**Background**

A supplier of teaching equipment sells robotics courses to technical colleges and company training rooms. It needs a desktop servo robotic arm with five axes and a two-finger gripper, and will take 200 a year. Students program it, watch every joint work, and repair it themselves. The colleges already stock standard-size hobby servos as spares, so the arm must run on these.

**Goals**

- Pick up and hold 50 g at full reach for as long as a demonstration lasts.
- Reach at least 300 mm from the base axis, measured at the grip.
- Travel at least 160° on each of the five axes.
- Open the finger tips at least 50 mm.
- Stand unfastened on a desk with its load, stretched out in any direction, when moved slowly. It must also be possible to fix it to a bench for fast work.
- Let a student replace any servo with hand tools.

**Constraints**

- Servos: case 40.6 × 19.8 × 37.8 mm, lug holes 48.5 × 10 mm apart, 25-tooth shaft, 180° travel, 55 g. Two grades share this case. At 5 V they stall at 1.47 N·m and 2 A, or 0.69 N·m and 1 A.
- Supply: the classroom's 5 V for the drives, at most 80 W with everything stalled, and 12 V for the logic. One hand-operated stop cuts all drives.
- Base within a 200 mm circle; at most 1.7 kg without the supply.
- Dry indoor rooms.
- Works cost: at most 300 dollars an arm.
- The maker is a small sheet-metal and turning shop. There is no money for moulds or dies, and one fitter assembles the arms by hand.

The designer's answer:

**What the stretched arm asks**

The worst case is the arm level and straight with 50 g in the jaws. I set the joints 90 mm (shoulder to elbow), 80 mm (elbow to pitch) and 77.5 mm (pitch to roll horn) apart, with the grip 100.5 mm further on. That is 348 mm from the shoulder. The shoulder lies 17 mm behind the base axis, so the grip reaches 331 mm in front and 365 mm behind.

Estimated link masses, without the leads, are: upper arm 65 g, forearm 265 g, wrist 105 g, hand 105 g. The shoulder moment is 0.065×45 + 0.265×130 + 0.105×205 + 0.105×295 + 0.05×348 = 107 kg·mm, or 1.05 N·m. A hobby servo can't hold its stall torque for long, so I rate it at 40%: 0.59 N·m for the strong grade.

**Where the drives sit, and what carries the turret**

| Choice | At the brief's limits | Verdict |
|---|---|---|
| Shoulder: one servo, direct | 0.59 N·m against 1.05 | fails |
| Shoulder: one servo, geared 2:1 | 1.18 N·m, but 90° of travel | fails 160° |
| Shoulder: two servos back to back | 1.18 N·m, 180° | chosen |
| Elbow servos in the turret, with rods | 80° from the middle, a rod keeps cos 80° = 0.17 of its lever | loses |
| Turret on the servo shaft alone | 1.17 N·m over a 4.8 mm journal: about 245 N at its ends | loses |
| Turret on a large ring bearing | carries the moment | loses on cost |
| Small ball bearings on the deck's rim | 1.17 N·m / 75.6 mm = 15.5 N | chosen |

Elbow and wrist pitch get pairs too. One servo would hold the elbow with only 5% to spare. One would be ample at the pitch joint, but the second also supports the yoke's other leg and needs no new part.

**Drives against loads**

| Axis | Needed, N·m | Rated | Stall |
|---|---|---|---|
| Base | no gravity load; 0.028 kg·m² to turn | 0.59 | 1.47 |
| Shoulder | 1.05 | 1.18 | 2.94 |
| Elbow | 0.56 | 1.18 | 2.94 |
| Pitch | 0.25 | 1.18 | 2.94 |
| Roll | under 0.05 | 0.28 | 0.69 |
| Gripper | 0.12 | 0.28 | 0.69 |

Seven strong servos and two light ones draw 7×2 + 2×1 = 16 A stalled, which is 80 W.

**A turret that grips the rim**

A flat spider under the turret has two arms at right angles. Each is folded down past the 154 mm deck and pinches the rim between two 623 bearings, so it resists tipping both ways. The servo shaft is the third point. A third arm opposite them would sweep across the hole where the leads pass through the deck. The bearings sit in slots and are set against the rim on assembly.

The price is flexibility. A 2 mm arm gives about 15.5×60³/(3×70,000×21) = 0.8 mm, so the turret can nod about half a degree at full reach.

**Keeping it on the desk**

Stretched to the rear, the arm's moment about the base axis is 107 + 0.59×17 = 117 kg·mm, and the turret adds about 2. Over 1.585 kg loaded, the centre of mass lies 75 mm out. Sixteen feet on a 187 mm circle put the nearest tipping edge at 93.5·cos 11.25° + 3.4 = 95.1 mm. Eight feet would give 89.8 mm. A 178 mm disc with its feet on a 167 mm circle would put the edge at 85.3 mm, which leaves 7 mm, and next to nothing if the arm comes out as light as its nominal estimate.

The deck is steel, about 275 g. In aluminium it would save 180 g, but the centre of mass would move to 85 mm and leave half the margin, and steel is also the better track for the rollers. Making the lower disc steel instead would bring the arm to nearly 2 kg, over the limit.

The feet stand 0.5 mm out of pockets. Eight M3 bench screws press them in, and the disc then seats on its flat underside.

**Locating servos and links in thin sheet**

Screw clearance alone would let paired shafts sit out of line. Flanged eyelets, 4.3 mm in 4.4 mm holes, dowel each servo lug into the sheet. At seven of the nine horns a turned cup, 7.46 mm in 7.5 mm, centres the horn on the part it drives, and at the base on the hub. Two screws in close holes fix the angle. At the roll joint two folded angles clamp the gripper plate and bolt to the horn without a cup.

The yoke's legs would rub on the pitch horns, so each is to be folded open by 0.5°; the model draws them square, as they stand once screwed up, so the yoke's workshop drawing must state the splay. It gives about 0.5 mm of room, and the screws draw the legs in.

**Fingers**

One servo turns the lower finger; toothed sectors turn the upper one equally. The pivots stand 25 mm apart, with module 1.25 and 20 teeth to the circle. At 26.5° a finger, the tips open 55.8 mm. At rated torque each jaw presses 0.276 / (2×0.0505) = 2.7 N. With friction of 0.2 that holds 1.1 N against a weight of 0.49 N.

**Making 200 a year without dies**

| Pieces | Material | Process |
|---|---|---|
| Lower disc | aluminium 5052, 4 mm | laser; countersinks and pockets milled |
| Upper disc | steel DC01, 2 mm | laser; black zinc |
| Spider, turret, yoke, hand angles | 5052, 2 mm | laser, fold, drill in a jig |
| Cheeks, forearm plates, gripper plate | 5052, 2 mm | laser, drill in a jig |
| Posts, board spacers | brass, nickel-plated | turned |
| Hub, centre washers, link spacers | aluminium 6061 | turned |
| Pivot post | brass | turned |
| Fingers | acetal, 4 mm | milled |
| Controller board | FR4 | etched and soldered |

Folding asks for one inside radius, 2 mm, throughout. The holes that seat horns and hub are drilled in jigs, after folding on the folded parts, so bend errors don't shift them. The servos' lug holes are cut by the laser, except on the gripper plate, where they also set the gears' centres and are drilled. Cheeks and forearm plates are each one part used twice.

Servos, horns, eyelets, bearings, feet, bushing, connectors and screws are bought.

**Leads across five joints**

The leads join on their way back along the arm into a bundle of eight, 8.2 mm across, which is clamped in a bushing in the deck. Each joint has its own slack between two fixed points: a bow behind the gripper servo for roll, a coil in the yoke for pitch, a loop at the elbow, an arch over the shoulder, and a free bow beside the turret for the base.

**Putting together and taking apart**

Feet, board and posts go on the lower disc. The deck follows with its servo, then hub, spider and turret. The forearm is built aside and stacked between the cheeks, then come wrist, hand and leads. Every servo is centred before its horn goes on, and each pair is trimmed before its second side is screwed up; otherwise the two fight each other. To replace a servo, the student cuts the ties, frees its lead and unscrews the link and then the servo. A forearm servo also means taking a plate off, to reach the nuts behind it. The base servo means taking off the turret, whose screws lie beneath the shoulder servos.

**Check against the brief**

- Reach 300 mm: met, 331 mm at the front.
- 50 g held at full reach: to be tested. The shoulder needs 1.05 of a rated 1.18 N·m, but that rating, the servos' heating and the jaws' friction are assumptions. The leads' moment must still be added to the 1.05, and if the pair overheats, the shoulder needs a balance spring.
- Travel 160°: met, 180° on all five axes, less a few degrees where a pair is trimmed.
- Opening 50 mm: met, 55.8 mm at the tips.
- Standing free: to be tested. The calculated margin is 20 mm, only about 0.31 N·m, so fast moves at full reach need the bench screws.
- Mass 1.7 kg: not shown yet. The nominal estimate is 1.41 kg; the pieces add up to about 1.53 kg without the leads. That leaves 0.17 kg for these and the board's small parts, whose weight must be added up before release. At 1.41 kg the standing margin is about 14 mm, so the arm must be weighed.
- Base in 200 mm: met, 198 mm over the lower disc.
- 80 W: met at the stall currents given, with nothing to spare.
- Stop: met, one switch cuts the servo rail. It is a 20 A rocker in a box in the 5 V supply lead, which comes with the arm, 600 mm from the plug. The finger tips sweep at most 365 + 9 = 374 mm from the base axis, so with the lead laid out straight a hand reaches the switch clear of the arm. On the board it would sit under the deck, 15 mm in from the edge, where a spider leg can stand above the way in. There are no brakes, so the arm then sinks. This hazard stays open: the fall must be timed with the load on, and if it can hurt a hand, the shoulder needs a brake or a rest. The model ends at the supply terminal, and shows neither the lead nor its switch.
- Servo replacement: to be tested. Every fastening undoes with hand tools, but the base and forearm servos need much dismantling.
- Cost: not costed, so the limit of 300 dollars stays open until parts, finishes and the fitter's hours are priced. One servo case, mostly one sheet gauge, rim bearings and no dies serve it.
- Stock servos: met. The seats are 41 × 20.5 mm with lug holes 48.5 × 10 mm apart, and every horn has a 25-tooth socket.
- Dry indoor rooms: met, with anodised aluminium sheet and a zinc-plated steel deck.

Other trade-offs: the only position sensors are inside the servos, and 0.15 mm of tooth backlash becomes about 0.6 mm at the driven jaw.

design.py (build123d, millimetres) builds the pieces and their assembly, and ends with product, the parts list, where each made piece names the folder of its shop programs. Its other words: bodies: what moves as one, the first standing still; joins: how the copies of a body hold; joints: a tree, each at 0 in the pose drawn; couples: gears, screws, belts and cables; cables: drawn only; order: each copy with the way it comes from, and how far; show: about six seconds of the product at work; in_place: wound, tied or threaded where it sits; carries: the load of its use; yearly: how many are made in a year; spec: the ratings, loads, sizes and flows of such a product; drives: what moves each axis; tools: tool points with their payload. Part 1 of 2:

FILE: design.py
"""Desktop servo arm: five axes and a geared two-finger gripper on nine standard hobby servos."""

from math import acos, cos, degrees, radians, sin, tan

from build123d import *


# ---------------------------------------------------------------- sheet and screws
SHEET = 2
BEND_R = 2
CORNER_R = 4
M3, M3_CLOSE, M3_CLEAR, M3_CORE, M3_PITCH = 3, 3.1, 3.4, 2.5, 0.5  # the close holes locate their piece, and are drilled in a jig
M25, M25_CLOSE, M25_CLEAR, M25_CORE, M25_PITCH = 2.5, 2.6, 2.9, 2.05, 0.45
SUNK_HEAD_D, SUNK_BY = 6.72, 0.1  # ISO 10642 M3, and how far it lies below the face
COUNTERSINK_D = SUNK_HEAD_D + 2 * SUNK_BY
NUT_AF, NUT_H, LOCK_NUT_H = 5.5, 2.4, 4
WASHER_D, WASHER_BORE, WASHER_T = 7, 3.2, 0.5
TIE_HOLE_D, TIE_HOLE_EDGE = 3.2, 3.5
EDGE_BREAK = 0.3
DRILL_POINT = 118

# ---------------------------------------------------------------- standard-size servo; heights from its bottom
SERVO_L, SERVO_W, SERVO_H = 40.6, 19.8, 37.8
SERVO_MID = -10.1  # middle of the case, from the shaft
SERVO_TOP, SERVO_SEAMS = 36, (6, 25)
LUG_Z, LUG_T, LUG_SPAN, LUG_W = 26.5, 2.5, 54, 18.6
LUG_PITCH_L, LUG_PITCH_W, LUG_HOLE_D, LUG_SLOT_W = 48.5, 10, 4.4, 2.4  # the sheet has the same holes as the lugs
LEAD_Z, GROMMET_D, GROMMET_L = 3.5, 3.6, 1.5
JOURNAL_D, JOURNAL_Z, COLLAR_Z, SPLINE_TOP = 7, 30, 38.5, 42
GEAR_D, GEAR_T, OUTPUT_PLAY = 14, 3, 0.03  # the last gear, which keeps the output in the case, drawn without its teeth
SPLINE_TEETH, SPLINE_D, SPLINE_ROOT_D, SPLINE_GRIP = 25, 5.9, 5.35, 0.02  # 25T servo spline; a horn is a light press on it
SHAFT_THREAD_L = 7
WINDOW_L, WINDOW_W, WINDOW_R, NOTCH_D = 41, 20.5, 1, 4  # seat of a standard servo; the notches pass lead and ribs
EYELET_D, EYELET_L, EYELET_FLANGE_D, EYELET_FLANGE_T = LUG_HOLE_D - 0.1, LUG_T + SHEET - 0.1, 7, 0.5  # dowels a lug into the sheet; it bears between head and nut once the lug is nipped 0.1

# ---------------------------------------------------------------- bought disc horns, and what pilots the links on them
HORN_D, GRIP_HORN_D = 22, 20  # the gripper's is the small size, and clears the idle finger's teeth by 1.25
HORN_T, HORN_H, HORN_NECK_D, HORN_LEAD_IN = 3.5, 5, 10, 0.5
HORN_SOCKET_L, HORN_RECESS_L = 3, 1.2
HORN_WIDE, HORN_NARROW = 17, 14  # the two pairs of screw holes
HORN_Z = SPLINE_TOP - HORN_SOCKET_L
HORN_FACE = HORN_Z + HORN_H
RECESS_Z = HORN_FACE - HORN_RECESS_L
AXIS_HOLE_D = 7.5  # the horn's recess, and the reamed hole over it in each link
PILOT_D = AXIS_HOLE_D - 0.04
CUP_BORE, CUP_FLOOR, CUP_H = 5.8, 0.8, HORN_RECESS_L + SHEET
HUB_D, HUB_H, HUB_RECESS_L, HUB_SPIGOT_L = 23, 6.5, 2.5, 3.7  # between the base's horn and the spider

# ---------------------------------------------------------------- base
LOWER_D, LOWER_T = 198, 4
BENCH_HOLES, BENCH_PCD = 8, 187  # for M3 screws into the bench
FEET, FOOT_D, FOOT_H, FOOT_R = 16, 8, 3, BENCH_PCD / 2  # close together at the rim, so that the stretched arm stands on them whichever way it points
FOOT_POCKET_D, FOOT_POCKET_L = FOOT_D + 1, 2.5  # bench screws press the feet into their pockets, and the disc seats on its flat underside
POSTS, POST_D, POST_L, POST_PCD = 4, 5, 64, 118
POST_THREAD_L, POST_DRILL_L = 8, 10
UPPER_D = 154
CABLE_HOLE, CABLE_HOLE_D, SPARE_HOLE = (-44, -41), 12.7, (-46, -31)  # the bare hole passes a plug beside the other seven leads
BUSH_HEAD_D, BUSH_HEAD_H, BUSH_H, BUSH_BARB, BUSH_FLARE_R = 14.3, 2, 7, 0.4, 1.8  # strain-relief bushing for a 1/2 inch hole
LOWER_Z = FOOT_H - FOOT_POCKET_L
LOWER_TOP = LOWER_Z + LOWER_T
UPPER_Z = LOWER_TOP + POST_L
UPPER_TOP = UPPER_Z + SHEET

# ---------------------------------------------------------------- controller board
BOARD_W, BOARD_FRONT, BOARD_BACK, BOARD_T, BOARD_R = 86, -79, 52, 1.6, 2
BOARD_INSET, BOARD_HOLE_D, BOARD_POST_HOLE_D = 4, 3.2, 7
BOARD_HOLES = [(side * (BOARD_W / 2 - BOARD_INSET), y) for y in (BOARD_FRONT + BOARD_INSET, BOARD_BACK - BOARD_INSET) for side in (-1, 1)]
BOARD_SPACER_D, BOARD_SPACER_L = 6, 5
BOARD_Z = LOWER_TOP + BOARD_SPACER_L
BOARD_TOP = BOARD_Z + BOARD_T
PIN_PITCH, PIN_W, CONTACT_GRIP = 2.54, 0.64, 0.04  # 0.1 inch header; the plug's contacts spring onto its pins
SOCKET_X, SOCKET_Y, SOCKET_PITCH = -35, -8, 6
SOCKET_L, SOCKET_W, SOCKET_H, SOCKET_FLOOR = 10, 5, 8, 2.5
PLUG_L, PLUG_W, PLUG_H, PLUG_KEY = 7.9, 2.6, 14, 0.6  # three-pin servo plug with a key rib
SOCKETS = [(SOCKET_X, SOCKET_Y + k * SOCKET_PITCH) for k in range(9)]
TERMINAL_AT, TERMINAL_PITCH, TERMINAL_DEPTH, TERMINAL_H = (-23.5, -72), 5, 9, 13.5
TERMINAL_HOLE_D, TERMINAL_PIN_D, TERMINAL_PINS = 1.8, 1.5, [(k * TERMINAL_PITCH, 0) for k in (-1, 0, 1)]
USB_AT, USB_W, USB_L, USB_H = (25.5, -72), 12, 16, 11  # USB type B
PIN_HOLE_D, PIN_D, PIN_L = 2.35, 2, 3  # the USB socket's legs; the terminal's pins are as long
USB_LEGS = [(side * 6.02, 2.3) for side in (-1, 1)]

# ---------------------------------------------------------------- spider and rollers
SPIDER_Z = UPPER_TOP - LUG_Z + HORN_FACE + HUB_H
SPIDER_ARMS = (0, -90)
SPIDER_HALF, LEG_R, LEG_W, LEG_END_R, LEG_DROP, LEG_TAPER = 21, 80, 21, 7, 32.5, 6.5
ROLLER_BORE, ROLLER_D, ROLLER_W = 3, 10, 4  # bearing 623
ROLLER_PLAY, ROLLER_SLOT_L = 0.04, 4.6  # each roller is set against the rim in a slot, 0.8 up or down
ROLLER_Z = (UPPER_TOP + ROLLER_D / 2, UPPER_Z - ROLLER_D / 2 - ROLLER_PLAY)

# ---------------------------------------------------------------- turret and links
SERVO_GAP = 1  # between the bottoms of a pair
WALL_OUT = SERVO_GAP / 2 + LUG_Z
WALL_IN = WALL_OUT - SHEET
CHEEK_IN = SERVO_GAP / 2 + HORN_FACE
CHEEK_OUT = CHEEK_IN + SHEET
TURRET_Z = SPIDER_Z + SHEET
TURRET_FRONT, TURRET_BACK, TURRET_H = -24, 37, 43
SHOULDER_X, SHOULDER_H = 17, 24
TURRET_SPACERS = [(x, TURRET_H - CORNER_R) for x in (TURRET_FRONT + 10, TURRET_BACK - 10)]
TURRET_HOLE = (TURRET_FRONT + TIE_HOLE_EDGE, 9)
SPACER_D, SPACER_L = 5, 2 * WALL_IN
SPACER_THREAD_L, SPACER_DRILL_L = 7.5, 9.5
UPPER_ARM_L, CHEEK_W = 90, 26
FOREARM_L, FOREARM_W, FOREARM_END = 80, 28, 22.5
FOREARM_SPACERS = [(FOREARM_L / 2, 0), *((x, CORNER_R - FOREARM_W / 2) for x in (CORNER_R - FOREARM_END, FOREARM_L + FOREARM_END - CORNER_R))]
FOREARM_TIE = (FOREARM_L / 2, FOREARM_W / 2 - TIE_HOLE_EDGE)
YOKE_L, YOKE_W, YOKE_FRONT_H, YOKE_FRONT_W, YOKE_FRONT_R = 60, 27, 31, 80, 1
YOKE_HOLE, YOKE_TIE_X = (29.5, 6), 32
YOKE_SPLAY = 0.5  # degrees by which each leg is folded open: it passes its horn with 0.5 to spare, and the screws draw it in with 10 N and 32 MPa

# ---------------------------------------------------------------- hand; lengths from the roll horn's face
ROLL_FACE = YOKE_L - LUG_Z + HORN_FACE
ANGLE_W, ANGLE_LEG, ANGLE_FOOT, ANGLE_FOOT_R = 20, 11.5, 12.5, 6
CLAMP_X, CLAMP_PITCH = 7.5, 12
PIVOT_X = 50  # the gripper servo has the standard case
PLATE_BACK, PLATE_NECK, PLATE_SHOULDER, PLATE_EAR_R = 2.5, 9.5, (34, 15.5), 6
PLATE_BOTTOM, PLATE_LUG_RIM, PLATE_BRIDGE = -22, 4, 3.5  # the bridge to the front lugs goes round that case
MODULE, TEETH, PRESSURE_ANGLE, BACKLASH = 1.25, 20, 20, 0.15  # the eyelets and the post's spigot fix the centres
PITCH_R = MODULE * TEETH / 2
TIP_R, ROOT_R = PITCH_R + MODULE, PITCH_R - 1.25 * MODULE
FIRST_GAP, SECTOR_TEETH = -36, 8
FINGER_T, FINGER_L, FINGER_HUB_R, KNUCKLE_X, TIP_W = 4, 59.5, 9.5, 24, 6.5
JAW_Y, JAW_X = 0.05 - PITCH_R, 41
JAW_NOTCH_X, JAW_NOTCH_W, JAW_NOTCH_H = 50.5, 9, 3.2
THROAT = (21, -3.2)
FINGER_BORE = 5
FINGER_Y = HORN_FACE - LUG_Z - LUG_T - SHEET / 2
PIVOT_D, PIVOT_L = 8, FINGER_Y - SHEET / 2
PIVOT_JOURNAL_D, PIVOT_JOURNAL_L = FINGER_BORE - 0.08, FINGER_T + 0.3  # running fit and end play
PIVOT_HOLE_D, PIVOT_THREAD_L = 5, 7
PIVOT_SPIGOT_D, PIVOT_SPIGOT_L = PIVOT_HOLE_D - 0.04, SHEET - 0.2

# ---------------------------------------------------------------- leads and ties
LEAD_D, LEAD_RING_R, BUNDLE_D, LOOSE_R = 2.4, 2.8, 8.2, 20  # each three-core lead is one round cord
LEAD_PITCH = 2.5  # leads that lie side by side
POST_TIE_Z, POST_TIE_SPAN = LOWER_TOP + 29, 5.4
TURRET_TIE_Y, TURRET_TIE_SKEW, TURRET_TIE_DIP = 10, 28, 25  # on the front spacer, which the bundle crosses at twice the skew, on its way down
TIE_W, TIE_T, TIE_HEAD_L, TIE_HEAD_H = 2.4, 0.9, 4, 3.6

# ---------------------------------------------------------------- pose and travel, degrees
YAW, SHOULDER_LEAN, ELBOW_BEND, WRIST_BEND, HAND_ROLL, FINGER_OPEN = 4, 19.5, 50.5, 51.5, 8, 13
TRAVEL, FINGER_TRAVEL = 90, 26.5  # each way from the middle; from shut to an opening of 55
BASE_MIDDLE = 70  # the base's travel lies so that the cable hole stays in the open sector between the spider's arms
FINGER_SQUEEZE = 2  # the gripper is driven this far past shut, which takes up the backlash and pinches a thin piece

ON_FLOOR = (Align.CENTER, Align.CENTER, Align.MIN)
FLIP = Rot(180, 0, 0)
FOOT_PLACES = list(PolarLocations(FOOT_R, FEET, start_angle=180 / FEET, rotate=False))
POST_PLACES = list(PolarLocations(POST_PCD / 2, POSTS, rotate=False))
SUNK_PLACES = [*[Pos(x, y) for x, y in BOARD_HOLES], *POST_PLACES]
LUG_HOLES = [(SERVO_MID + i * LUG_PITCH_L / 2, j * LUG_PITCH_W / 2) for i in (-1, 1) for j in (-1, 1)]
WIDE_PAIR = [(0, side * HORN_WIDE / 2) for side in (-1, 1)]
NARROW_PAIR = [(side * HORN_NARROW / 2, 0) for side in (-1, 1)]
NARROW_FOUR = [*NARROW_PAIR, *[(y, x) for x, y in NARROW_PAIR]]


def polar(radius, angle):
    return radius * cos(radians(angle)), radius * sin(radians(angle))


def corners(sketch, *points):
    """The sketch's vertices that lie at these points."""
    return [sketch.vertices().sort_by_distance((*point, 0))[0] for point in points]


# ================================================================ shared sketches
def servo_seat():
    """Window, notches and lug holes for a standard servo with its shaft at the origin."""
    with BuildSketch() as seat:
        with Locations((SERVO_MID, 0)):
            RectangleRounded(WINDOW_L, WINDOW_W, WINDOW_R)
            SlotCenterToCenter(WINDOW_L + 1, NOTCH_D)
        with Locations(*LUG_HOLES):
            Circle(LUG_HOLE_D / 2)
    return seat.sketch


def horn_holes():
    """The pilot hole on the axis, the close pair of screw holes that clocks the link, and the horn's other pair."""
    with BuildSketch() as holes:
        Circle(AXIS_HOLE_D / 2)
        with Locations(*WIDE_PAIR):
            Circle(M3_CLOSE / 2)
        with Locations(*NARROW_PAIR):
            Circle(M3_CLEAR / 2)
    return holes.sketch


def spline_points(under=0.0):
    """Outline of the 25T servo spline."""
    return [polar(((SPLINE_ROOT_D if k % 2 else SPLINE_D) - under) / 2, k * 180 / SPLINE_TEETH) for k in range(2 * SPLINE_TEETH)]


def bend_section():
    """A right-angle bend about the origin, in the first quadrant."""
    with BuildSketch() as section:
        Circle(BEND_R + SHEET)
        Circle(BEND_R, mode=Mode.SUBTRACT)
        Rectangle(BEND_R + SHEET, BEND_R + SHEET, align=Align.MIN, mode=Mode.INTERSECT)
    return section.sketch


def tooth_gap():
    """One gap between involute teeth, on the +x axis, with a full round root."""
    base_r = PITCH_R * cos(radians(PRESSURE_ANGLE))

    def roll(radius):
        angle = acos(base_r / radius)
        return degrees(tan(angle) - angle)

    half = 90 / TEETH + degrees(BACKLASH / 4 / PITCH_R) - roll(PITCH_R)
    flank = [polar(radius, half + roll(radius)) for radius in (base_r, PITCH_R, TIP_R + 0.1)]
    other = [(x, -y) for x, y in flank]
    with BuildSketch() as gap:
        with BuildLine():
            ThreePointArc(*flank)
            Polyline(flank[2], (TIP_R + 1, 0), other[2])
            ThreePointArc(*other)
            ThreePointArc(other[0], (ROOT_R, 0), flank[0])
        make_face()
    return gap.sketch


def finger_outline(first_gap):
    """A finger as it lies when shut: pivot at the origin, jaw and toothed sector toward -y."""
    gaps = [first_gap - k * 360 / TEETH for k in range(SECTOR_TEETH + 1)]
    notch = (JAW_NOTCH_X + JAW_NOTCH_W / 2, JAW_Y), (JAW_NOTCH_X, JAW_Y + JAW_NOTCH_H), (JAW_NOTCH_X - JAW_NOTCH_W / 2, JAW_Y)
    throat_end = polar(ROOT_R, FIRST_GAP + 2)
    with BuildSketch() as finger:
        with BuildLine():
            ThreePointArc(polar(TIP_R, gaps[0]), (0, -TIP_R), polar(TIP_R, gaps[-1]))
            Polyline(polar(TIP_R, gaps[-1]), (0, 0), polar(TIP_R, gaps[0]))
        make_face()
        with Locations(*[Rot(0, 0, angle) for angle in gaps]):
            add(tooth_gap(), mode=Mode.SUBTRACT)
        heel = polar(ROOT_R, gaps[-1])
        with BuildLine():
            Polyline((0, FINGER_HUB_R), (KNUCKLE_X, FINGER_HUB_R), (FINGER_L, JAW_Y + TIP_W), (FINGER_L, JAW_Y), notch[0])
            ThreePointArc(*notch)
            Line(notch[2], (JAW_X, JAW_Y))
            ThreePointArc((JAW_X, JAW_Y), THROAT, throat_end)
            Polyline(throat_end, polar(ROOT_R, gaps[0]), (0, -1), heel)
            TangentArc((0, FINGER_HUB_R), heel, tangent=(-1, 0))
        make_face()
    return finger.sketch


# ================================================================ base
def make_lower_disc():
    """Its underside is the mounting face: the screws' heads are sunk in it, and the feet lie in pockets."""
    with BuildPart() as disc:
        with BuildSketch():
            Circle(LOWER_D / 2)
            with PolarLocations(BENCH_PCD / 2, BENCH_HOLES):
                Circle(M3_CLEAR / 2, mode=Mode.SUBTRACT)
        extrude(amount=LOWER_T)
        with Locations(*[place * FLIP for place in SUNK_PLACES]):
            CounterSinkHole(M3_CLEAR / 2, COUNTERSINK_D / 2, counter_sink_angle=90)
        with Locations(*FOOT_PLACES):
            Cylinder(FOOT_POCKET_D / 2, FOOT_POCKET_L, align=ON_FLOOR, mode=Mode.SUBTRACT)
    return disc.part


def make_upper_disc():
    with BuildPart() as disc:
        with BuildSketch():
            Circle(UPPER_D / 2)
            add(servo_seat(), mode=Mode.SUBTRACT)
            with PolarLocations(POST_PCD / 2, POSTS):
                Circle(M3_CLEAR / 2, mode=Mode.SUBTRACT)
            with Locations(CABLE_HOLE):
                Circle(CABLE_HOLE_D / 2, mode=Mode.SUBTRACT)
            with Locations(SPARE_HOLE):
                Circle(TIE_HOLE_D / 2, mode=Mode.SUBTRACT)
        extrude(amount=SHEET)
    return disc.part


def tapped_pillar(diameter, length, thread, core, thread_l, drill_l):
    """A round pillar with a blind tapped hole in each end."""
    point = drill_l + core / 2 / tan(radians(DRILL_POINT / 2))
    with BuildPart() as pillar:
        Cylinder(diameter / 2, length, align=ON_FLOOR)
        chamfer(pillar.edges().filter_by(GeomType.CIRCLE), EDGE_BREAK)
        with BuildSketch(Plane.XZ):
            Polygon((0, 0), (thread / 2 + 0.1, 0), (thread / 2, 0.1), (thread / 2, thread_l), (core / 2, thread_l), (core / 2, drill_l), (0, point), align=None)
            mirror(about=Plane.XZ.offset(-length / 2))
        revolve(axis=Axis.Z, mode=Mode.SUBTRACT)
    return pillar.part


def make_post():
    return tapped_pillar(POST_D, POST_L, M3, M3_CORE, POST_THREAD_L, POST_DRILL_L)


def make_board_spacer():
    with BuildPart() as spacer:
        Cylinder(BOARD_SPACER_D / 2, BOARD_SPACER_L, align=ON_FLOOR)
        chamfer(spacer.edges().filter_by(GeomType.CIRCLE), EDGE_BREAK)
        Hole(M3_CLEAR / 2)
    return spacer.part


def make_controller_board():
    with BuildPart() as board:
        with BuildSketch():
            with Locations((0, (BOARD_FRONT + BOARD_BACK) / 2)):
                RectangleRounded(BOARD_W, BOARD_BACK - BOARD_FRONT, BOARD_R)
            with Locations(*BOARD_HOLES):
                Circle(BOARD_HOLE_D / 2, mode=Mode.SUBTRACT)
            with Locations((0, -POST_PCD / 2)):
                Circle(BOARD_POST_HOLE_D / 2, mode=Mode.SUBTRACT)
            for place, pins, hole in ((USB_AT, USB_LEGS, PIN_HOLE_D), (TERMINAL_AT, TERMINAL_PINS, TERMINAL_HOLE_D)):
                with Locations(place):
                    with Locations(*pins):
                        Circle(hole / 2, mode=Mode.SUBTRACT)
        extrude(amount=BOARD_T)
    return board.part


# ================================================================ pilots
def make_centre_washer():
    """A cup under the centre screw. It stands in the horn's recess and in the link's hole, and puts the two on one axis."""
    with BuildPart() as cup:
        Cylinder(PILOT_D / 2, CUP_H, align=ON_FLOOR)
        chamfer(cup.edges().filter_by(GeomType.CIRCLE), EDGE_BREAK)
        with Locations((0, 0, CUP_H)):
            CounterBoreHole(WASHER_BORE / 2, CUP_BORE / 2, CUP_H - CUP_FLOOR)
    return cup.part


def make_base_hub():
    """A spacer on the base's horn: its recess takes the centre washer, and its spigot pilots spider and turret."""
    with BuildPart() as hub:
        Cylinder(HUB_D / 2, HUB_H, align=ON_FLOOR)
        chamfer(hub.edges().filter_by(GeomType.CIRCLE), EDGE_BREAK)
        with Locations((0, 0, HUB_H)):
            Cylinder(PILOT_D / 2, HUB_SPIGOT_L, align=ON_FLOOR)
        chamfer(hub.edges().group_by(Axis.Z)[-1], EDGE_BREAK)
        Hole(AXIS_HOLE_D / 2, HUB_RECESS_L)
        chamfer(hub.edges().group_by(Axis.Z)[0].sort_by(SortBy.RADIUS)[0], EDGE_BREAK)
        with Locations(*WIDE_PAIR):
            Hole(M3_CLOSE / 2)
        with Locations(*NARROW_PAIR):
            Hole(M3_CLEAR / 2)
    return hub.part


# ================================================================ turret
def make_spider():
    """Two arms whose legs reach down past the upper disc's rim and carry the rollers."""
    reach, half = LEG_R - BEND_R, LEG_W / 2
    with BuildPart() as spider:
        with BuildSketch() as plan:
            Polygon((-SPIDER_HALF, SPIDER_HALF), (-SPIDER_HALF, -SPIDER_HALF), (-half, -reach), (half, -reach),
                    (SPIDER_HALF, -SPIDER_HALF), (reach, -half), (reach, half), (SPIDER_HALF, SPIDER_HALF), align=None)
            fillet(corners(plan, (-SPIDER_HALF, SPIDER_HALF)), CORNER_R)
            fillet(corners(plan, (SPIDER_HALF, -SPIDER_HALF)), BEND_R)
            add(horn_holes(), mode=Mode.SUBTRACT)
        extrude(amount=SHEET)
        for angle in SPIDER_ARMS:
            out = Vector(*polar(1, angle))
            along = Vector(0, 0, 1).cross(out)
            with BuildSketch(Plane(out * reach - (0, 0, BEND_R), x_dir=out, z_dir=-along)):
                add(bend_section())
            extrude(amount=half, both=True)
            with BuildSketch(Plane(out * LEG_R, x_dir=along, z_dir=out)):
                with BuildLine():
                    end = [Vector(polar(LEG_END_R, at)) - (0, LEG_DROP) for at in (180 + LEG_TAPER, -LEG_TAPER)]
                    Polyline(end[0], (-half, -BEND_R), (half, -BEND_R), end[1])
                    ThreePointArc(end[1], (0, -LEG_DROP - LEG_END_R), end[0])
                make_face()
                with Locations(*[(0, z - SPIDER_Z) for z in ROLLER_Z]):
                    SlotOverall(ROLLER_SLOT_L, M3_CLEAR, rotation=90, mode=Mode.SUBTRACT)
            extrude(amount=SHEET, dir=out)
    return spider.part


def make_turret():
    """A folded U with a shoulder servo in each wall."""
    length, middle, knee = TURRET_BACK - TURRET_FRONT, (TURRET_FRONT + TURRET_BACK) / 2, BEND_R + SHEET
    with BuildPart() as turret:
        with BuildSketch(Plane.XZ.offset(WALL_IN)) as wall:
            with Locations((middle, (knee + TURRET_H) / 2)):
                Rectangle(length, TURRET_H - knee)
            fillet(wall.vertices().group_by(Axis.Y)[-1], CORNER_R)
            with Locations((SHOULDER_X, SHOULDER_H)):
                add(servo_seat(), mode=Mode.SUBTRACT)
            with Locations(*TURRET_SPACERS):
                Circle(M25_CLEAR / 2, mode=Mode.SUBTRACT)
            with Locations(TURRET_HOLE):
                Circle(TIE_HOLE_D / 2, mode=Mode.SUBTRACT)
        extrude(amount=SHEET)
        with BuildSketch(Plane.YZ.offset(TURRET_FRONT)):
            with Locations((BEND_R - WALL_IN, knee)):
                add(bend_section(), rotation=180)
        extrude(amount=length)
        mirror(about=Plane.XZ)
        with BuildSketch():
            with Locations((middle, 0)):
                Rectangle(length, 2 * (WALL_IN - BEND_R))
            add(horn_holes(), mode=Mode.SUBTRACT)
        extrude(amount=SHEET)
    return turret.part


def make_link_spacer():
    return tapped_pillar(SPACER_D, SPACER_L, M25, M25_CORE, SPACER_THREAD_L, SPACER_DRILL_L)


# ================================================================ links
def make_cheek():
    with BuildPart() as cheek:
        with BuildSketch():
            with Locations((UPPER_ARM_L / 2, 0)):
                SlotCenterToCenter(UPPER_ARM_L, CHEEK_W)
                with GridLocations(0, CHEEK_W - 2 * TIE_HOLE_EDGE, 1, 2):
                    Circle(TIE_HOLE_D / 2, mode=Mode.SUBTRACT)
            with Locations((0, 0), (UPPER_ARM_L, 0)):
                add(horn_holes(), mode=Mode.SUBTRACT)
        extrude(amount=SHEET)
    return cheek.part


def make_forearm_plate():
    """Carries an elbow servo and a wrist pitch servo, end to end."""
    with BuildPart() as plate:
        with BuildSketch():
            with Locations((FOREARM_L / 2, 0)):
                RectangleRounded(FOREARM_L + 2 * FOREARM_END, FOREARM_W, CORNER_R)
            with Locations(Rot(0, 0, 180), Pos(FOREARM_L, 0)):
                add(servo_seat(), mode=Mode.SUBTRACT)
            with Locations(*FOREARM_SPACERS):
                Circle(M25_CLOSE / 2, mode=Mode.SUBTRACT)
            with Locations(FOREARM_TIE):
                Circle(TIE_HOLE_D / 2, mode=Mode.SUBTRACT)
        extrude(amount=SHEET)
    return plate.part


def make_wrist_yoke():
    """A folded U across the two pitch horns, with the roll servo in its front."""
    leg = YOKE_L - SHEET - BEND_R
    with BuildPart() as yoke:
        with BuildSketch(Plane.XZ.offset(CHEEK_IN)):
            Circle(YOKE_W / 2)
            Rectangle(leg, YOKE_W, align=(Align.MIN, Align.CENTER))
            add(horn_holes(), mode=Mode.SUBTRACT)
            with Locations(YOKE_HOLE):
                Circle(TIE_HOLE_D / 2, mode=Mode.SUBTRACT)
        extrude(amount=SHEET)
        with BuildSketch():
            with Locations((leg, BEND_R - CHEEK_IN)):
                add(bend_section(), rotation=-90)
        extrude(amount=YOKE_W / 2, both=True)
        mirror(about=Plane.XZ)
        with BuildSketch(Plane.YZ.offset(YOKE_L - SHEET)):
            Rectangle(2 * (CHEEK_IN - BEND_R), YOKE_W)
            RectangleRounded(YOKE_FRONT_W, YOKE_FRONT_H, YOKE_FRONT_R)
            add(servo_seat(), rotation=180, mode=Mode.SUBTRACT)
        extrude(amount=SHEET)
    return yoke.part


# ================================================================ hand
def make_hand_angle():
    """Foot on the roll horn (z = 0), leg against the gripper plate."""
    knee = SHEET / 2 + SHEET + BEND_R
    with BuildPart() as angle:
        with BuildSketch() as foot:
            with Locations((0, (knee + ANGLE_FOOT) / 2)):
                Rectangle(ANGLE_W, ANGLE_FOOT - knee)
            fillet(foot.vertices().group_by(Axis.Y)[-1], ANGLE_FOOT_R)
            with Locations(WIDE_PAIR[1]):
                Circle(M3_CLOSE / 2, mode=Mode.SUBTRACT)
        extrude(amount=SHEET)
        with BuildSketch(Plane.YZ):
            with Locations((knee, SHEET + BEND_R)):
                add(bend_section(), rotation=180)
        extrude(amount=ANGLE_W / 2, both=True)
        with BuildSketch(Plane.XZ.offset(-SHEET / 2 - SHEET)) as leg:
            with Locations((0, (SHEET + BEND_R + ANGLE_LEG) / 2)):
                Rectangle(ANGLE_W, ANGLE_LEG - SHEET - BEND_R)
            fillet(leg.vertices().group_by(Axis.Y)[-1], CORNER_R)
            with Locations((-CLAMP_PITCH / 2, CLAMP_X), (CLAMP_PITCH / 2, CLAMP_X)):
                Circle(M3_CLEAR / 2, mode=Mode.SUBTRACT)
        extrude(amount=SHEET)
    return angle.part


def make_gripper_plate():
    """x runs from the roll horn toward the fingers; the servo's seat is open toward -y."""
    back = PIVOT_X + SERVO_MID - LUG_PITCH_L / 2 - PLATE_LUG_RIM
    front = PIVOT_X + SERVO_MID + LUG_PITCH_L / 2 + PLATE_LUG_RIM
    ear = PIVOT_X + PLATE_EAR_R
    lug_top = LUG_PITCH_W / 2 + PLATE_LUG_RIM - PITCH_R
    with BuildPart() as plate:
        with BuildSketch() as outline:
            Polygon((PLATE_BACK, -ANGLE_W / 2), (back, -ANGLE_W / 2), (back, PLATE_BOTTOM), (front, PLATE_BOTTOM), (front, lug_top), (ear, PLATE_BRIDGE),
                    (ear, PITCH_R + PLATE_EAR_R), PLATE_SHOULDER, (PLATE_NECK, ANGLE_W / 2), (PLATE_BACK, ANGLE_W / 2), align=None)
            fillet(corners(outline, (back, PLATE_BOTTOM), (front, PLATE_BOTTOM), (front, lug_top), (ear, PLATE_BRIDGE), (ear, PITCH_R + PLATE_EAR_R)), CORNER_R)
            fillet(corners(outline, (back, -ANGLE_W / 2)), BEND_R)
            with Locations((PIVOT_X, -PITCH_R)):
                add(servo_seat(), mode=Mode.SUBTRACT)
            with Locations((PIVOT_X, PITCH_R)):
                Circle(PIVOT_HOLE_D / 2, mode=Mode.SUBTRACT)
            with Locations((CLAMP_X, -CLAMP_PITCH / 2), (CLAMP_X, CLAMP_PITCH / 2)):
                Circle(M3_CLEAR / 2, mode=Mode.SUBTRACT)
        extrude(amount=SHEET)
    return plate.part


def make_drive_finger():
    with BuildPart() as finger:
        extrude(finger_outline(FIRST_GAP - 180 / TEETH), FINGER_T, dir=(0, 0, 1))
        Hole(AXIS_HOLE_D / 2)
        with Locations(*NARROW_PAIR):
            Hole(M3_CLOSE / 2)
    return finger.part


def make_idle_finger():
    with BuildPart() as finger:
        extrude(finger_outline(FIRST_GAP), FINGER_T, dir=(0, 0, 1))
        Hole(FINGER_BORE / 2)
    return finger.part


def make_pivot_post():
    """Its shoulder stands on the gripper plate (z = 0), with a spigot in the plate's reamed hole. Both ends are tapped."""
    top = PIVOT_L + PIVOT_JOURNAL_L
    with BuildPart() as post:
        Cylinder(PIVOT_D / 2, PIVOT_L, align=ON_FLOOR)
        chamfer(post.edges().filter_by(GeomType.CIRCLE), EDGE_BREAK)
        with Locations((0, 0, PIVOT_L)):
            Cylinder(PIVOT_JOURNAL_D / 2, PIVOT_JOURNAL_L, align=ON_FLOOR)
        with Locations(FLIP):
            Cylinder(PIVOT_SPIGOT_D / 2, PIVOT_SPIGOT_L, align=ON_FLOOR)
        ends = post.edges().group_by(Axis.Z)
        chamfer(ends[0] + ends[-1], EDGE_BREAK)
        Hole(M3_CORE / 2)
        with Locations(Pos(0, 0, top), Pos(0, 0, -PIVOT_SPIGOT_L) * FLIP):
            CounterSinkHole(M3 / 2, M3 / 2 + 0.1, PIVOT_THREAD_L, 90)
    return post.part


# ================================================================ bought units
def make_servo_case():
    end = SERVO_MID + SERVO_L / 2
    with BuildPart() as case:
        with BuildSketch():
            with Locations((SERVO_MID, 0)):
                RectangleRounded(SERVO_L, SERVO_W, 1.5)
        extrude(amount=SERVO_TOP)
        chamfer(case.edges().group_by(Axis.Z)[-1], 0.6)
        with BuildSketch(*[Plane.XY.offset(z) for z in SERVO_SEAMS]):  # joints of the three case parts
            with Locations((SERVO_MID, 0)):
                Rectangle(SERVO_L + 1, SERVO_W + 1)
                RectangleRounded(SERVO_L - 0.5, SERVO_W - 0.5, 1.25, mode=Mode.SUBTRACT)
        extrude(amount=0.4, mode=Mode.SUBTRACT)
        with BuildSketch(Plane.XY.offset(LUG_Z)) as lugs:
            with Locations((SERVO_MID, 0)):
                Rectangle(LUG_SPAN, LUG_W)
            chamfer(lugs.vertices(), 1.5)
            with Locations(*LUG_HOLES):
                Circle(LUG_HOLE_D / 2, mode=Mode.SUBTRACT)
            with Locations((SERVO_MID, 0)):  # each hole is open to the lug's end
                with GridLocations(LUG_SPAN, LUG_PITCH_W, 2, 2):
                    Rectangle(LUG_HOLE_D, LUG_SLOT_W, mode=Mode.SUBTRACT)
        extrude(amount=LUG_T)
        with BuildSketch(Plane.XZ):  # ribs on the lugs
            with Locations((SERVO_MID, LUG_Z + LUG_T)):
                Trapezoid(SERVO_L + 4.6, 1.8, 40, align=(Align.CENTER, Align.MIN))
        extrude(amount=0.6, both=True)
        with BuildSketch(Plane.XY.offset(SERVO_TOP)):  # hump over the gears
            Circle(SERVO_W / 2 - 1)
            with Locations((SERVO_MID, 0)):
                Circle(3)
        extrude(amount=1)
        with BuildSketch(Plane.XY.offset(SERVO_TOP)):  # sunk field for the label
            with Locations((SERVO_MID - 10, 0)):
                RectangleRounded(12, 16, 0.5)
        extrude(amount=-0.3, mode=Mode.SUBTRACT)
        Cylinder(6.5, SERVO_H, align=ON_FLOOR)
        with Locations((0, 0, SERVO_H)):
            Hole(JOURNAL_D / 2 + OUTPUT_PLAY, SERVO_H - JOURNAL_Z)
        with Locations((0, 0, JOURNAL_Z)):
            Cylinder(GEAR_D / 2 + 0.5, GEAR_T + OUTPUT_PLAY, align=ON_FLOOR, mode=Mode.SUBTRACT)
        with BuildSketch(Plane.YZ.offset(end)):  # the lead's grommet
            with Locations((0, LEAD_Z)):
                Circle(GROMMET_D / 2)
        extrude(amount=GROMMET_L)
        with Locations((SERVO_MID, 0)):  # recesses of the four case screws
            with GridLocations(SERVO_L - 5, SERVO_W - 5, 2, 2):
                Hole(1.6, 0.8)
    return case.part


def make_servo_output():
    with BuildPart() as output:
        with Locations((0, 0, JOURNAL_Z)):
            Cylinder(GEAR_D / 2, GEAR_T, align=ON_FLOOR)
            Cylinder(JOURNAL_D / 2, COLLAR_Z - JOURNAL_Z, align=ON_FLOOR)
        with BuildSketch(Plane.XY.offset(COLLAR_Z)):
            Polygon(*spline_points(), align=None)
        extrude(amount=SPLINE_TOP - COLLAR_Z)
        with Locations((0, 0, SPLINE_TOP)):
            Hole(M3 / 2, SHAFT_THREAD_L)
    return output.part


def disc_horn(diameter, holes):
    """A tapped disc on a neck with a blind 25T socket. The centre screw draws the socket's floor onto the shaft's end."""
    with BuildPart() as horn:
        Cylinder(HORN_NECK_D / 2, HORN_H, align=ON_FLOOR)
        with Locations((0, 0, HORN_H - HORN_T)):
            Cylinder(diameter / 2, HORN_T, align=ON_FLOOR)
        chamfer(horn.edges().filter_by(GeomType.CIRCLE).group_by(SortBy.RADIUS)[-1], HORN_LEAD_IN)
        with Locations((0, 0, HORN_H)):
            CounterBoreHole(WASHER_BORE / 2, AXIS_HOLE_D / 2, HORN_RECESS_L)
            with Locations(*holes):
                Hole(M3 / 2, HORN_T)
        with BuildSketch():
            Polygon(*spline_points(SPLINE_GRIP), align=None)
        extrude(amount=HORN_SOCKET_L, mode=Mode.SUBTRACT)
        Cone(SPLINE_D / 2 + 0.15, SPLINE_D / 2 - 0.85, 1, align=ON_FLOOR, mode=Mode.SUBTRACT)  # lead-in
    return horn.part


def make_horn():
    return disc_horn(HORN_D, WIDE_PAIR + NARROW_PAIR)


def make_grip_horn():
    return disc_horn(GRIP_HORN_D, NARROW_FOUR)


def make_lug_eyelet():
    """Its flange lies on z = 0, the tube below."""
    with BuildPart() as eyelet:
        Cylinder(EYELET_FLANGE_D / 2, EYELET_FLANGE_T, align=ON_FLOOR)
        with Locations(FLIP):
            Cylinder(EYELET_D / 2, EYELET_L, align=ON_FLOOR)
        chamfer(eyelet.edges().group_by(Axis.Z)[0], 0.2)
        Hole(M3_CLOSE / 2)
    return eyelet.part


def make_servo_socket():
    with BuildPart() as socket:
        Box(SOCKET_L, SOCKET_W, SOCKET_H, align=ON_FLOOR)
        with BuildSketch(Plane.XY.offset(SOCKET_FLOOR)):
            Rectangle(PLUG_L + 0.1, PLUG_W + 0.1)
            with Locations((PIN_PITCH, PLUG_W / 2)):
                Rectangle(1.2, 2 * PLUG_KEY + 0.1)
        extrude(amount=SOCKET_H, mode=Mode.SUBTRACT)
        with Locations((0, 0, SOCKET_FLOOR)):
            with GridLocations(PIN_PITCH, 0, 3, 1):
                Box(PIN_W, PIN_W, 5, align=ON_FLOOR)
    return socket.part


def make_servo_plug():
    with BuildPart() as plug:
        with BuildSketch():
            Rectangle(PLUG_L, PLUG_W)
            with Locations((PIN_PITCH, PLUG_W / 2)):
                Rectangle(1.1, 2 * PLUG_KEY)
        extrude(amount=PLUG_H)
        with GridLocations(PIN_PITCH, 0, 3, 1):
            Box(PIN_W - CONTACT_GRIP, PIN_W - CONTACT_GRIP, 6, align=ON_FLOOR, mode=Mode.SUBTRACT)
    return plug.part


def make_supply_terminal():
    """The supply's plug comes from above. Two of the three wells have cut corners, so it goes in one way only."""
    well, depth = TERMINAL_PITCH - 1.2, TERMINAL_H - 3
    with BuildPart() as terminal:
        Box(3 * TERMINAL_PITCH, TERMINAL_DEPTH, TERMINAL_H, align=ON_FLOOR)
        with BuildSketch(Plane.XY.offset(TERMINAL_H)) as wells:
            with GridLocations(TERMINAL_PITCH, 0, 3, 1):
                Rectangle(well, TERMINAL_DEPTH - 2.4)
            chamfer(wells.vertices().group_by(Axis.Y)[-1].sort_by(Axis.X)[:4], 1.2)
        extrude(amount=-depth, mode=Mode.SUBTRACT)
        with Locations((0, 0, TERMINAL_H - depth)):  # blades
            with GridLocations(TERMINAL_PITCH, 0, 3, 1):
                Box(0.8, 2.8, depth - 2, align=ON_FLOOR)
        with Locations((0, -TERMINAL_DEPTH / 2, TERMINAL_H)):  # notches in the front wall
            with GridLocations(TERMINAL_PITCH, 0, 3, 1):
                Box(2.4, 3, 4, mode=Mode.SUBTRACT)
        with BuildSketch(Plane.YZ):  # catch for the plug's latch
            Polygon((TERMINAL_DEPTH / 2, TERMINAL_H - 1), (TERMINAL_DEPTH / 2, TERMINAL_H - 4), (TERMINAL_DEPTH / 2 + 1.2, TERMINAL_H - 4), align=None)
        extrude(amount=1.7, both=True)
        with Locations(*[(x, y, -PIN_L) for x, y in TERMINAL_PINS]):
            Cylinder(TERMINAL_PIN_D / 2, PIN_L, align=ON_FLOOR)
    return terminal.part


def make_usb_socket():
    with BuildPart() as usb:
        Box(USB_W, USB_L, USB_H, align=ON_FLOOR)
        with BuildSketch(Plane.XZ.offset(USB_L / 2)) as mouth:
            with Locations((0, USB_H / 2)):
                Rectangle(8.5, 7.8)
                chamfer(mouth.vertices().group_by(Axis.Y)[-1], 1.4)
                Rectangle(5.6, 3.2, mode=Mode.SUBTRACT)
        extrude(amount=-9, mode=Mode.SUBTRACT)
        with Locations(*[(x, y, -PIN_L) for x, y in USB_LEGS]):
            Cylinder(PIN_D / 2, PIN_L + 1, align=ON_FLOOR)
    return usb.part


def make_cable_bushing():
    """Its head lies on z = 0. Its two halves close round the leads, and the hole keeps them shut on them; they are drawn as one ring"""
    bore, body, tip, barb = BUNDLE_D / 2, CABLE_HOLE_D / 2 - 0.05, BUSH_HEAD_H - BUSH_H, -SHEET - 0.1
    with BuildPart() as bushing:
        with BuildSketch(Plane.XZ) as section:
            Polygon((bore, BUSH_HEAD_H), (bore, tip), (body - BUSH_BARB, tip), (CABLE_HOLE_D / 2 + BUSH_BARB, barb), (body, barb), (body, 0),
                    (BUSH_HEAD_D / 2, 0), (BUSH_HEAD_D / 2, BUSH_HEAD_H), align=None)
            fillet(corners(section, (bore, BUSH_HEAD_H)), BUSH_FLARE_R)
            fillet(corners(section, (bore, tip), (BUSH_HEAD_D / 2, BUSH_HEAD_H)), 0.8)
        revolve(axis=Axis.Z)
    return bushing.part


def tie(inside, head_at, head_angle):
    """A cable tie drawn tight round this outline, with its head at a point on it."""
    with BuildPart() as band:
        with BuildSketch():
            add(inside)
            offset(amount=TIE_T)
            with Locations(Pos(*head_at) * Rot(0, 0, head_angle)):
                Rectangle(TIE_HEAD_H, TIE_HEAD_L, align=(Align.MIN, Align.CENTER))
            add(inside, mode=Mode.SUBTRACT)
        extrude(amount=TIE_W / 2, both=True)
    return band.part


def make_bundle_tie():
    with BuildSketch() as inside:
        Circle(BUNDLE_D / 2)
    return tie(inside.sketch, (BUNDLE_D / 2, 0), 0)


def make_edge_tie():
    """Round the bundle, and through a hole beside a plate's edge that lies toward +x."""
    grip = BUNDLE_D / 2 + TIE_HOLE_EDGE - 0.8
    with BuildSketch() as inside:
        with BuildLine():
            shoulder = polar(BUNDLE_D / 2, 62)
            Polyline(shoulder, (grip, SHEET / 2), (grip, -SHEET / 2), (shoulder[0], -shoulder[1]))
            ThreePointArc((shoulder[0], -shoulder[1]), (-BUNDLE_D / 2, 0), shoulder)
        make_face()
    return tie(inside.sketch, (-BUNDLE_D / 2, 0), 180)


def make_turret_tie():
    """Slantwise round the front spacer, at the origin, and the bundle that crosses it on its +y side."""
    skew, top = radians(TURRET_TIE_SKEW), SPACER_D / 2 + BUNDLE_D
    low, high = SPACER_D / 2 / cos(skew) - 0.3, (BUNDLE_D / cos(skew) + TIE_W * tan(skew)) / 2
    with BuildSketch() as inside:
        Polygon((-low, -SPACER_D / 2), (low, -SPACER_D / 2), (high + 0.8, top), (-high - 0.8, top), align=None)
        fillet(inside.vertices().group_by(Axis.Y)[0], SPACER_D / 2 + 0.3)
        fillet(inside.vertices().group_by(Axis.Y)[-1], BUNDLE_D / 2)
    with BuildPart() as band:
        add(tie(inside.sketch, (-(low + high + 0.8) / 2, BUNDLE_D / 2), 193))
        Cylinder(SPACER_D / 2, 2 * top, rotation=(0, TURRET_TIE_SKEW, 0), mode=Mode.SUBTRACT)  # it lies flat on the spacer
    return band.part


def make_hank_tie():
    """Round three leads that lie side by side."""
    with BuildSketch() as inside:
        SlotOverall(3 * LEAD_PITCH + 0.2, LEAD_PITCH + 0.2)
    return tie(inside.sketch, (0, -LEAD_PITCH / 2 - 0.1), -90)


def make_post_tie():
    """Round a post, and three leads beside it toward +x."""
    with BuildSketch() as inside:
        with BuildLine():
            ThreePointArc((0, POST_D / 2), (-POST_D / 2, 0), (0, -POST_D / 2))
            Line((0, -POST_D / 2), (POST_TIE_SPAN, -2.9))
            ThreePointArc((POST_TIE_SPAN, -2.9), (POST_TIE_SPAN + 2.9, 0), (POST_TIE_SPAN, 2.9))
            Line((POST_TIE_SPAN, 2.9), (0, POST_D / 2))
        make_face()
    return tie(inside.sketch, (1, -POST_D / 2), -90)


def make_forearm_tie():
    """Through the hole in the near plate, and round its edge and the two leads that lie inside it, toward +x."""
    with BuildSketch() as inside:
        with Locations((-SHEET, 0)):
            Rectangle(SHEET + 2 * LEAD_PITCH, LEAD_PITCH, align=(Align.MIN, Align.CENTER))
    return tie(inside.sketch, (2 * LEAD_PITCH, 0), 0)


def make_yoke_tie():
    """Round the yoke's leg and the two leads that lie inside it, toward +x."""
    with BuildSketch() as inside:
        Polygon((-SHEET, -YOKE_W / 2), (0, -YOKE_W / 2), (LEAD_D + 0.4, 2), (LEAD_D + 0.4, 9), (0, YOKE_W / 2), (-SHEET, YOKE_W / 2), align=None)
    return tie(inside.sketch, (1.4, -5.75), -10)


# ================================================================ standard parts
def pan_screw(d, length):
    """ISO 7045."""
    head_d, head_h = {M3: (5.6, 2.4), M25: (5, 2.1)}[d]
    with BuildPart() as screw:
        with BuildSketch(Plane.XZ):
            with BuildLine():
                Polyline((0.28 * head_d, head_h), (0, head_h), (0, -length), (0.38 * d, -length), (d / 2, 0.12 * d - length), (d / 2, 0), (head_d / 2, 0), (head_d / 2, 0.45 * head_h))
                TangentArc((head_d / 2, 0.45 * head_h), (0.28 * head_d, head_h), tangent=(0, 1))
            make_face()
        revolve(axis=Axis.Z)
        with BuildSketch(Plane.XY.offset(head_h)):
            Rectangle(d, 0.7)
            Rectangle(0.7, d)
        extrude(amount=-0.6 * head_h, mode=Mode.SUBTRACT)
    return screw.part


def button_screw(length):
    """ISO 7380 M3."""
    with BuildPart() as screw:
        with BuildSketch(Plane.XZ):
            with BuildLine():
                Polyline((1.25, 1.65), (0, 1.65), (0, -length), (1.15, -length), (M3 / 2, 0.35 - length), (M3 / 2, 0), (2.85, 0), (2.85, 0.25))
                ThreePointArc((2.85, 0.25), (2.2, 1.1), (1.25, 1.65))
            make_face()
        revolve(axis=Axis.Z)
        with BuildSketch(Plane.XY.offset(1.65)):
            RegularPolygon(1, 6, major_radius=False)
        extrude(amount=-1.1, mode=Mode.SUBTRACT)
    return screw.part


def sunk_screw(length):
    """ISO 10642 M3; the origin is the top of its head."""
    with BuildPart() as screw:
        with BuildSketch(Plane.XZ):
            Polygon((0, 0), (0, -length), (1.2, -length), (M3 / 2, 0.3 - length), (M3 / 2, (M3 - SUNK_HEAD_D) / 2), (SUNK_HEAD_D / 2, 0), align=None)
        revolve(axis=Axis.Z)
        with BuildSketch():
            RegularPolygon(1, 6, major_radius=False)
        extrude(amount=-1.3, mode=Mode.SUBTRACT)
    return screw.part

def hex_nut(height):
    """ISO 4032 M3, or ISO 10511 M3 with the collar of its nylon insert."""
    with BuildPart() as nut:
        with BuildSketch():
            RegularPolygon(NUT_AF / 2, 6, major_radius=False)
        extrude(amount=NUT_H)
        with BuildSketch(Plane.XZ):
            Polygon((0, 0), (NUT_AF / 2, 0), (3.3, 0.35), (3.3, NUT_H - 0.35), (NUT_AF / 2, NUT_H), (0, NUT_H), align=None)
        revolve(axis=Axis.Z, mode=Mode.INTERSECT)
        if height > NUT_H:
            with Locations((0, 0, NUT_H)):
                Cone(2.6, 2.2, height - NUT_H, align=ON_FLOOR)
        Hole(M3 / 2)
    return nut.part


def ring(bore, outside, height):
    with BuildPart() as part:
        Cylinder(outside / 2, height, align=ON_FLOOR)
        Hole(bore / 2)
    return part.part


def make_foot():
    with BuildPart() as foot:
        Cone(0.42 * FOOT_D, FOOT_D / 2, FOOT_H, align=(Align.CENTER, Align.CENTER, Align.MAX))
    return foot.part


# ================================================================ where the links stand; each has x along it and y along its hinge
def up(z):
    return Pos(0, 0, z)


NEAR, FAR = Rot(90, 0, 0), Rot(-90, 0, 0)  # z points outward on that side
SIDES = (NEAR, FAR)
TURRET = Rot(0, 0, YAW)
TURRET_FLOOR = TURRET * up(TURRET_Z)
SHOULDER = TURRET_FLOOR * Pos(SHOULDER_X, 0, SHOULDER_H)
UPPER_ARM = SHOULDER * Rot(0, SHOULDER_LEAN - 90, 0)
ELBOW = UPPER_ARM * Pos(UPPER_ARM_L, 0, 0)
FOREARM = ELBOW * Rot(0, -ELBOW_BEND, 0)
PITCH = FOREARM * Pos(FOREARM_L, 0, 0)
WRIST = PITCH * Rot(0, -WRIST_BEND, 0)
ROLL_SEAT = WRIST * Pos(ROLL_FACE, 0, 0) * Rot(0, 90, 0)  # z along the roll axis, on the horn's face
ROLL = ROLL_SEAT * Rot(0, 0, HAND_ROLL)
HAND = ROLL * Rot(0, -90, 0) * FAR  # the gripper plate's middle plane: y up, z away from the fingers' side
DRIVE_PIVOT = HAND * Pos(PIVOT_X, -PITCH_R, 0) * FLIP
IDLE_PIVOT = HAND * Pos(PIVOT_X, PITCH_R, 0) * FLIP
DRIVE_FINGER = DRIVE_PIVOT * Rot(0, 0, FINGER_OPEN)

# Servos: base, two at the shoulder, two at the elbow, two for pitch, roll, gripper.
PAIR = [side * up(SERVO_GAP / 2) for side in SIDES]
CASES = [up(UPPER_TOP - LUG_Z), *[SHOULDER * p for p in PAIR], *[FOREARM * p * Rot(0, 0, 180) for p in PAIR], *[PITCH * p for p in PAIR],
         ROLL_SEAT * up(-HORN_FACE) * Rot(0, 0, -90), DRIVE_PIVOT * up(FINGER_Y - HORN_FACE)]
OUTPUTS = [TURRET * CASES[0], *[link * p for link in (UPPER_ARM, ELBOW, WRIST) for p in PAIR], ROLL * up(-HORN_FACE), DRIVE_FINGER * up(FINGER_Y - HORN_FACE)]
# Eight servos have their lugs on the sheet, and lock nuts behind it. The gripper servo's lie behind its plate, and have lock nuts on their eyelets.
LUG_TOPS = [case * Pos(x, y, LUG_Z + LUG_T) for case in CASES for x, y in LUG_HOLES]
ON_SHEET, BEHIND_PLATE = LUG_TOPS[:-len(LUG_HOLES)], LUG_TOPS[-len(LUG_HOLES):]
PILOTED = (1, 2, 3, 4, 5, 6, 7, 9)  # servos with a centre washer; on the roll horn the two angles stand over the recess
SPACER_PLACES = [*[TURRET_FLOOR * Pos(x, 0, z) for x, z in TURRET_SPACERS], *[FOREARM * Pos(x, 0, z) for x, z in FOREARM_SPACERS]]
ROLLER_AXLES = [TURRET * Rot(0, 0, angle) * Pos(LEG_R, 0, z) * Rot(0, -90, 0) for angle in SPIDER_ARMS for z in ROLLER_Z]  # z points inward
PIVOT_ENDS = [IDLE_PIVOT * up(FINGER_Y + PIVOT_JOURNAL_L), IDLE_PIVOT * FLIP * up(SHEET / 2)]  # over the finger, and behind the plate
CLAMP_PLACES = [HAND * Pos(CLAMP_X, side * CLAMP_PITCH / 2, 0) for side in (-1, 1)]


# ================================================================ the leads: corners of their ways, each on the body that carries it
def on(body, place, *points):
    return [(body, (place * Pos(*p)).position) for p in points]


def rounded_way(way_corners):
    """Body, point and heading at both ends and along each corner's bend; the bends are as wide as the straights allow."""
    bodies, at = zip(*way_corners)
    legs = [b - a for a, b in zip(at, at[1:])]
    headings = [leg.normalized() for leg in legs]
    turns = [0, *[radians(a.get_angle(b)) for a, b in zip(legs, legs[1:])], 0]
    widest = [leg.length / max(tan(a / 2) + tan(b / 2), 1e-6) for leg, a, b in zip(legs, turns, turns[1:])]
    stations = [(bodies[0], at[0], headings[0])]
    for k, (before, after) in enumerate(zip(headings, headings[1:]), 1):
        radius = min(widest[k - 1], widest[k], LOOSE_R)
        reach = radius * tan(turns[k] / 2)
        bend = [(at[k] - before * reach, before), (at[k] + after * reach, after)]
        if turns[k] > radians(45):
            bend.insert(1, (at[k] + (after - before).normalized() * radius * (1 / cos(turns[k] / 2) - 1), (before + after).normalized()))
        for spot, heading in bend:
            if (spot - stations[-1][1]).length > 1 and (spot - at[-1]).length > 1:
                stations.append((bodies[k], spot, heading))
    return [*stations, (bodies[-1], at[-1], headings[-1])]


def framed(stations):
    """A plane across the bundle at each station, carried along without twist."""
    planes, across = [], Vector(0, 1, 0).cross(stations[0][2]).normalized()
    for (_, _, before), (body, at, heading) in zip([stations[0], *stations], stations):
        across -= (before + heading) * (across.dot(heading) / (1 + before.dot(heading)))
        planes.append((body, Plane(at, x_dir=across, z_dir=heading)))
    return planes


def along_bundle(along):
    """Body and place of a tie so far along the bundle; its head points forward, unless it is turned aside."""
    distance = along
    for (body, a), (_, b) in zip(BUNDLE, BUNDLE[1:]):
        span = Edge.make_spline([a.origin, b.origin], [a.z_dir, b.z_dir])
        if distance <= span.length:
            heading, aside = span % (distance / span.length), Vector(-1, 0.4, 0)
            return body, Plane(span @ (distance / span.length), x_dir=aside - heading * aside.dot(heading), z_dir=heading).location * Rot(0, 0, HEADS_TURNED.get(along, 0))
        distance -= span.length


# All leads are held at the yoke, the forearm, the cheek, the turret's front spacer and the deck's bushing, and each joint has its own slack between two of these:
# roll the bow behind the gripper servo, pitch the coil inside the yoke, the elbow its loop, the shoulder the arch of 140 over the turret,
# and the base the bow of 143 that hangs free before the turret and swings round its far side. Nothing slides in the bushing, and the plugs below it lie still.
BASE = up(LOWER_TOP)
CHEEK_LINE = (-CHEEK_IN - SHEET / 2, (CHEEK_W + BUNDLE_D) / 2)
ON_SPACER = SPACER_PLACES[0] * Pos(0, TURRET_TIE_Y) * Rot(0, -TURRET_TIE_DIP, 0)
TURRET_TIE_PLACE = ON_SPACER * Rot(0, 0, -TURRET_TIE_SKEW) * NEAR
CROSSING = ON_SPACER * up((SPACER_D + BUNDLE_D) / 2) * Rot(0, 0, -90 - 2 * TURRET_TIE_SKEW)  # x along the bundle, in that tie
BUSHING = Pos(*CABLE_HOLE, UPPER_TOP)
BUNDLE = framed(rounded_way([
    *on("forearm", TURRET_FLOOR, (19, -36, 98), (9, -51, 127), (35, -54.5, 132)),  # the loop at the elbow
    *on("upper arm", TURRET_FLOOR, (44, -54.5, 105)),
    *on("upper arm", UPPER_ARM, (63, -53.5, 17.5), (52, *CHEEK_LINE), (32, *CHEEK_LINE)),  # tied to the cheek
    *on("turret", TURRET_FLOOR, (13, -18, 55), (35, 14, 56), (19, 39, 55)),  # over the shoulder
    *on("turret", CROSSING, (-17, 0, 0), (11, 0, 0)),  # tied to the turret
    *on("turret", TURRET_FLOOR, (-33, -27, 37), (-29, -28, 4)),  # the base's bow
    *on("base", TURRET_FLOOR, (-48, -62, 4), (-55, -59, -14)),
    *on("base", BUSHING, (0, 0, 12), (0, 0, -14))]))  # clamped in the deck
SHOULDER_JOINS = min(range(len(BUNDLE)), key=lambda k: (BUNDLE[k][1].origin - (CROSSING * Pos(-8, 0, 0)).position).length)
BUNDLE_SLOTS = dict(zip((9, 8, 2, 3, 5, 4, 6, 7), [(0, 0), *[polar(LEAD_RING_R, k * 360 / 7) for k in range(7)]]))
LOW_TIE = 132
HEADS_TURNED = {LOW_TIE: 30}  # clear of the spider when the upper arm lies forward
BUNDLE_TIES = [along_bundle(along) for along in (3, 22, 29, 42, 69, 95, 109, LOW_TIE, 207, 285, 310, 325, 387, 411)]
CHEEK_TIE_PLACE = UPPER_ARM * Plane((UPPER_ARM_L / 2, *CHEEK_LINE), x_dir=(0, 0, -1), z_dir=(1, 0, 0)).location
FOREARM_LANE = FOREARM_W / 2 - LEAD_PITCH / 2
FOREARM_TIE_PLACE = FOREARM * Plane((FOREARM_TIE[0], -WALL_IN, FOREARM_LANE), x_dir=(0, 1, 0), z_dir=(1, 0, 0)).location
POST_TIE_PLACE = POST_PLACES[2] * up(POST_TIE_Z) * Rot(0, 0, -80)
HANK_X, HANK_Y, HANK_TIES = -53.5, -24, (30, 36)
PLUG_TOP = BOARD_TOP + SOCKET_FLOOR + PLUG_H - LOWER_TOP
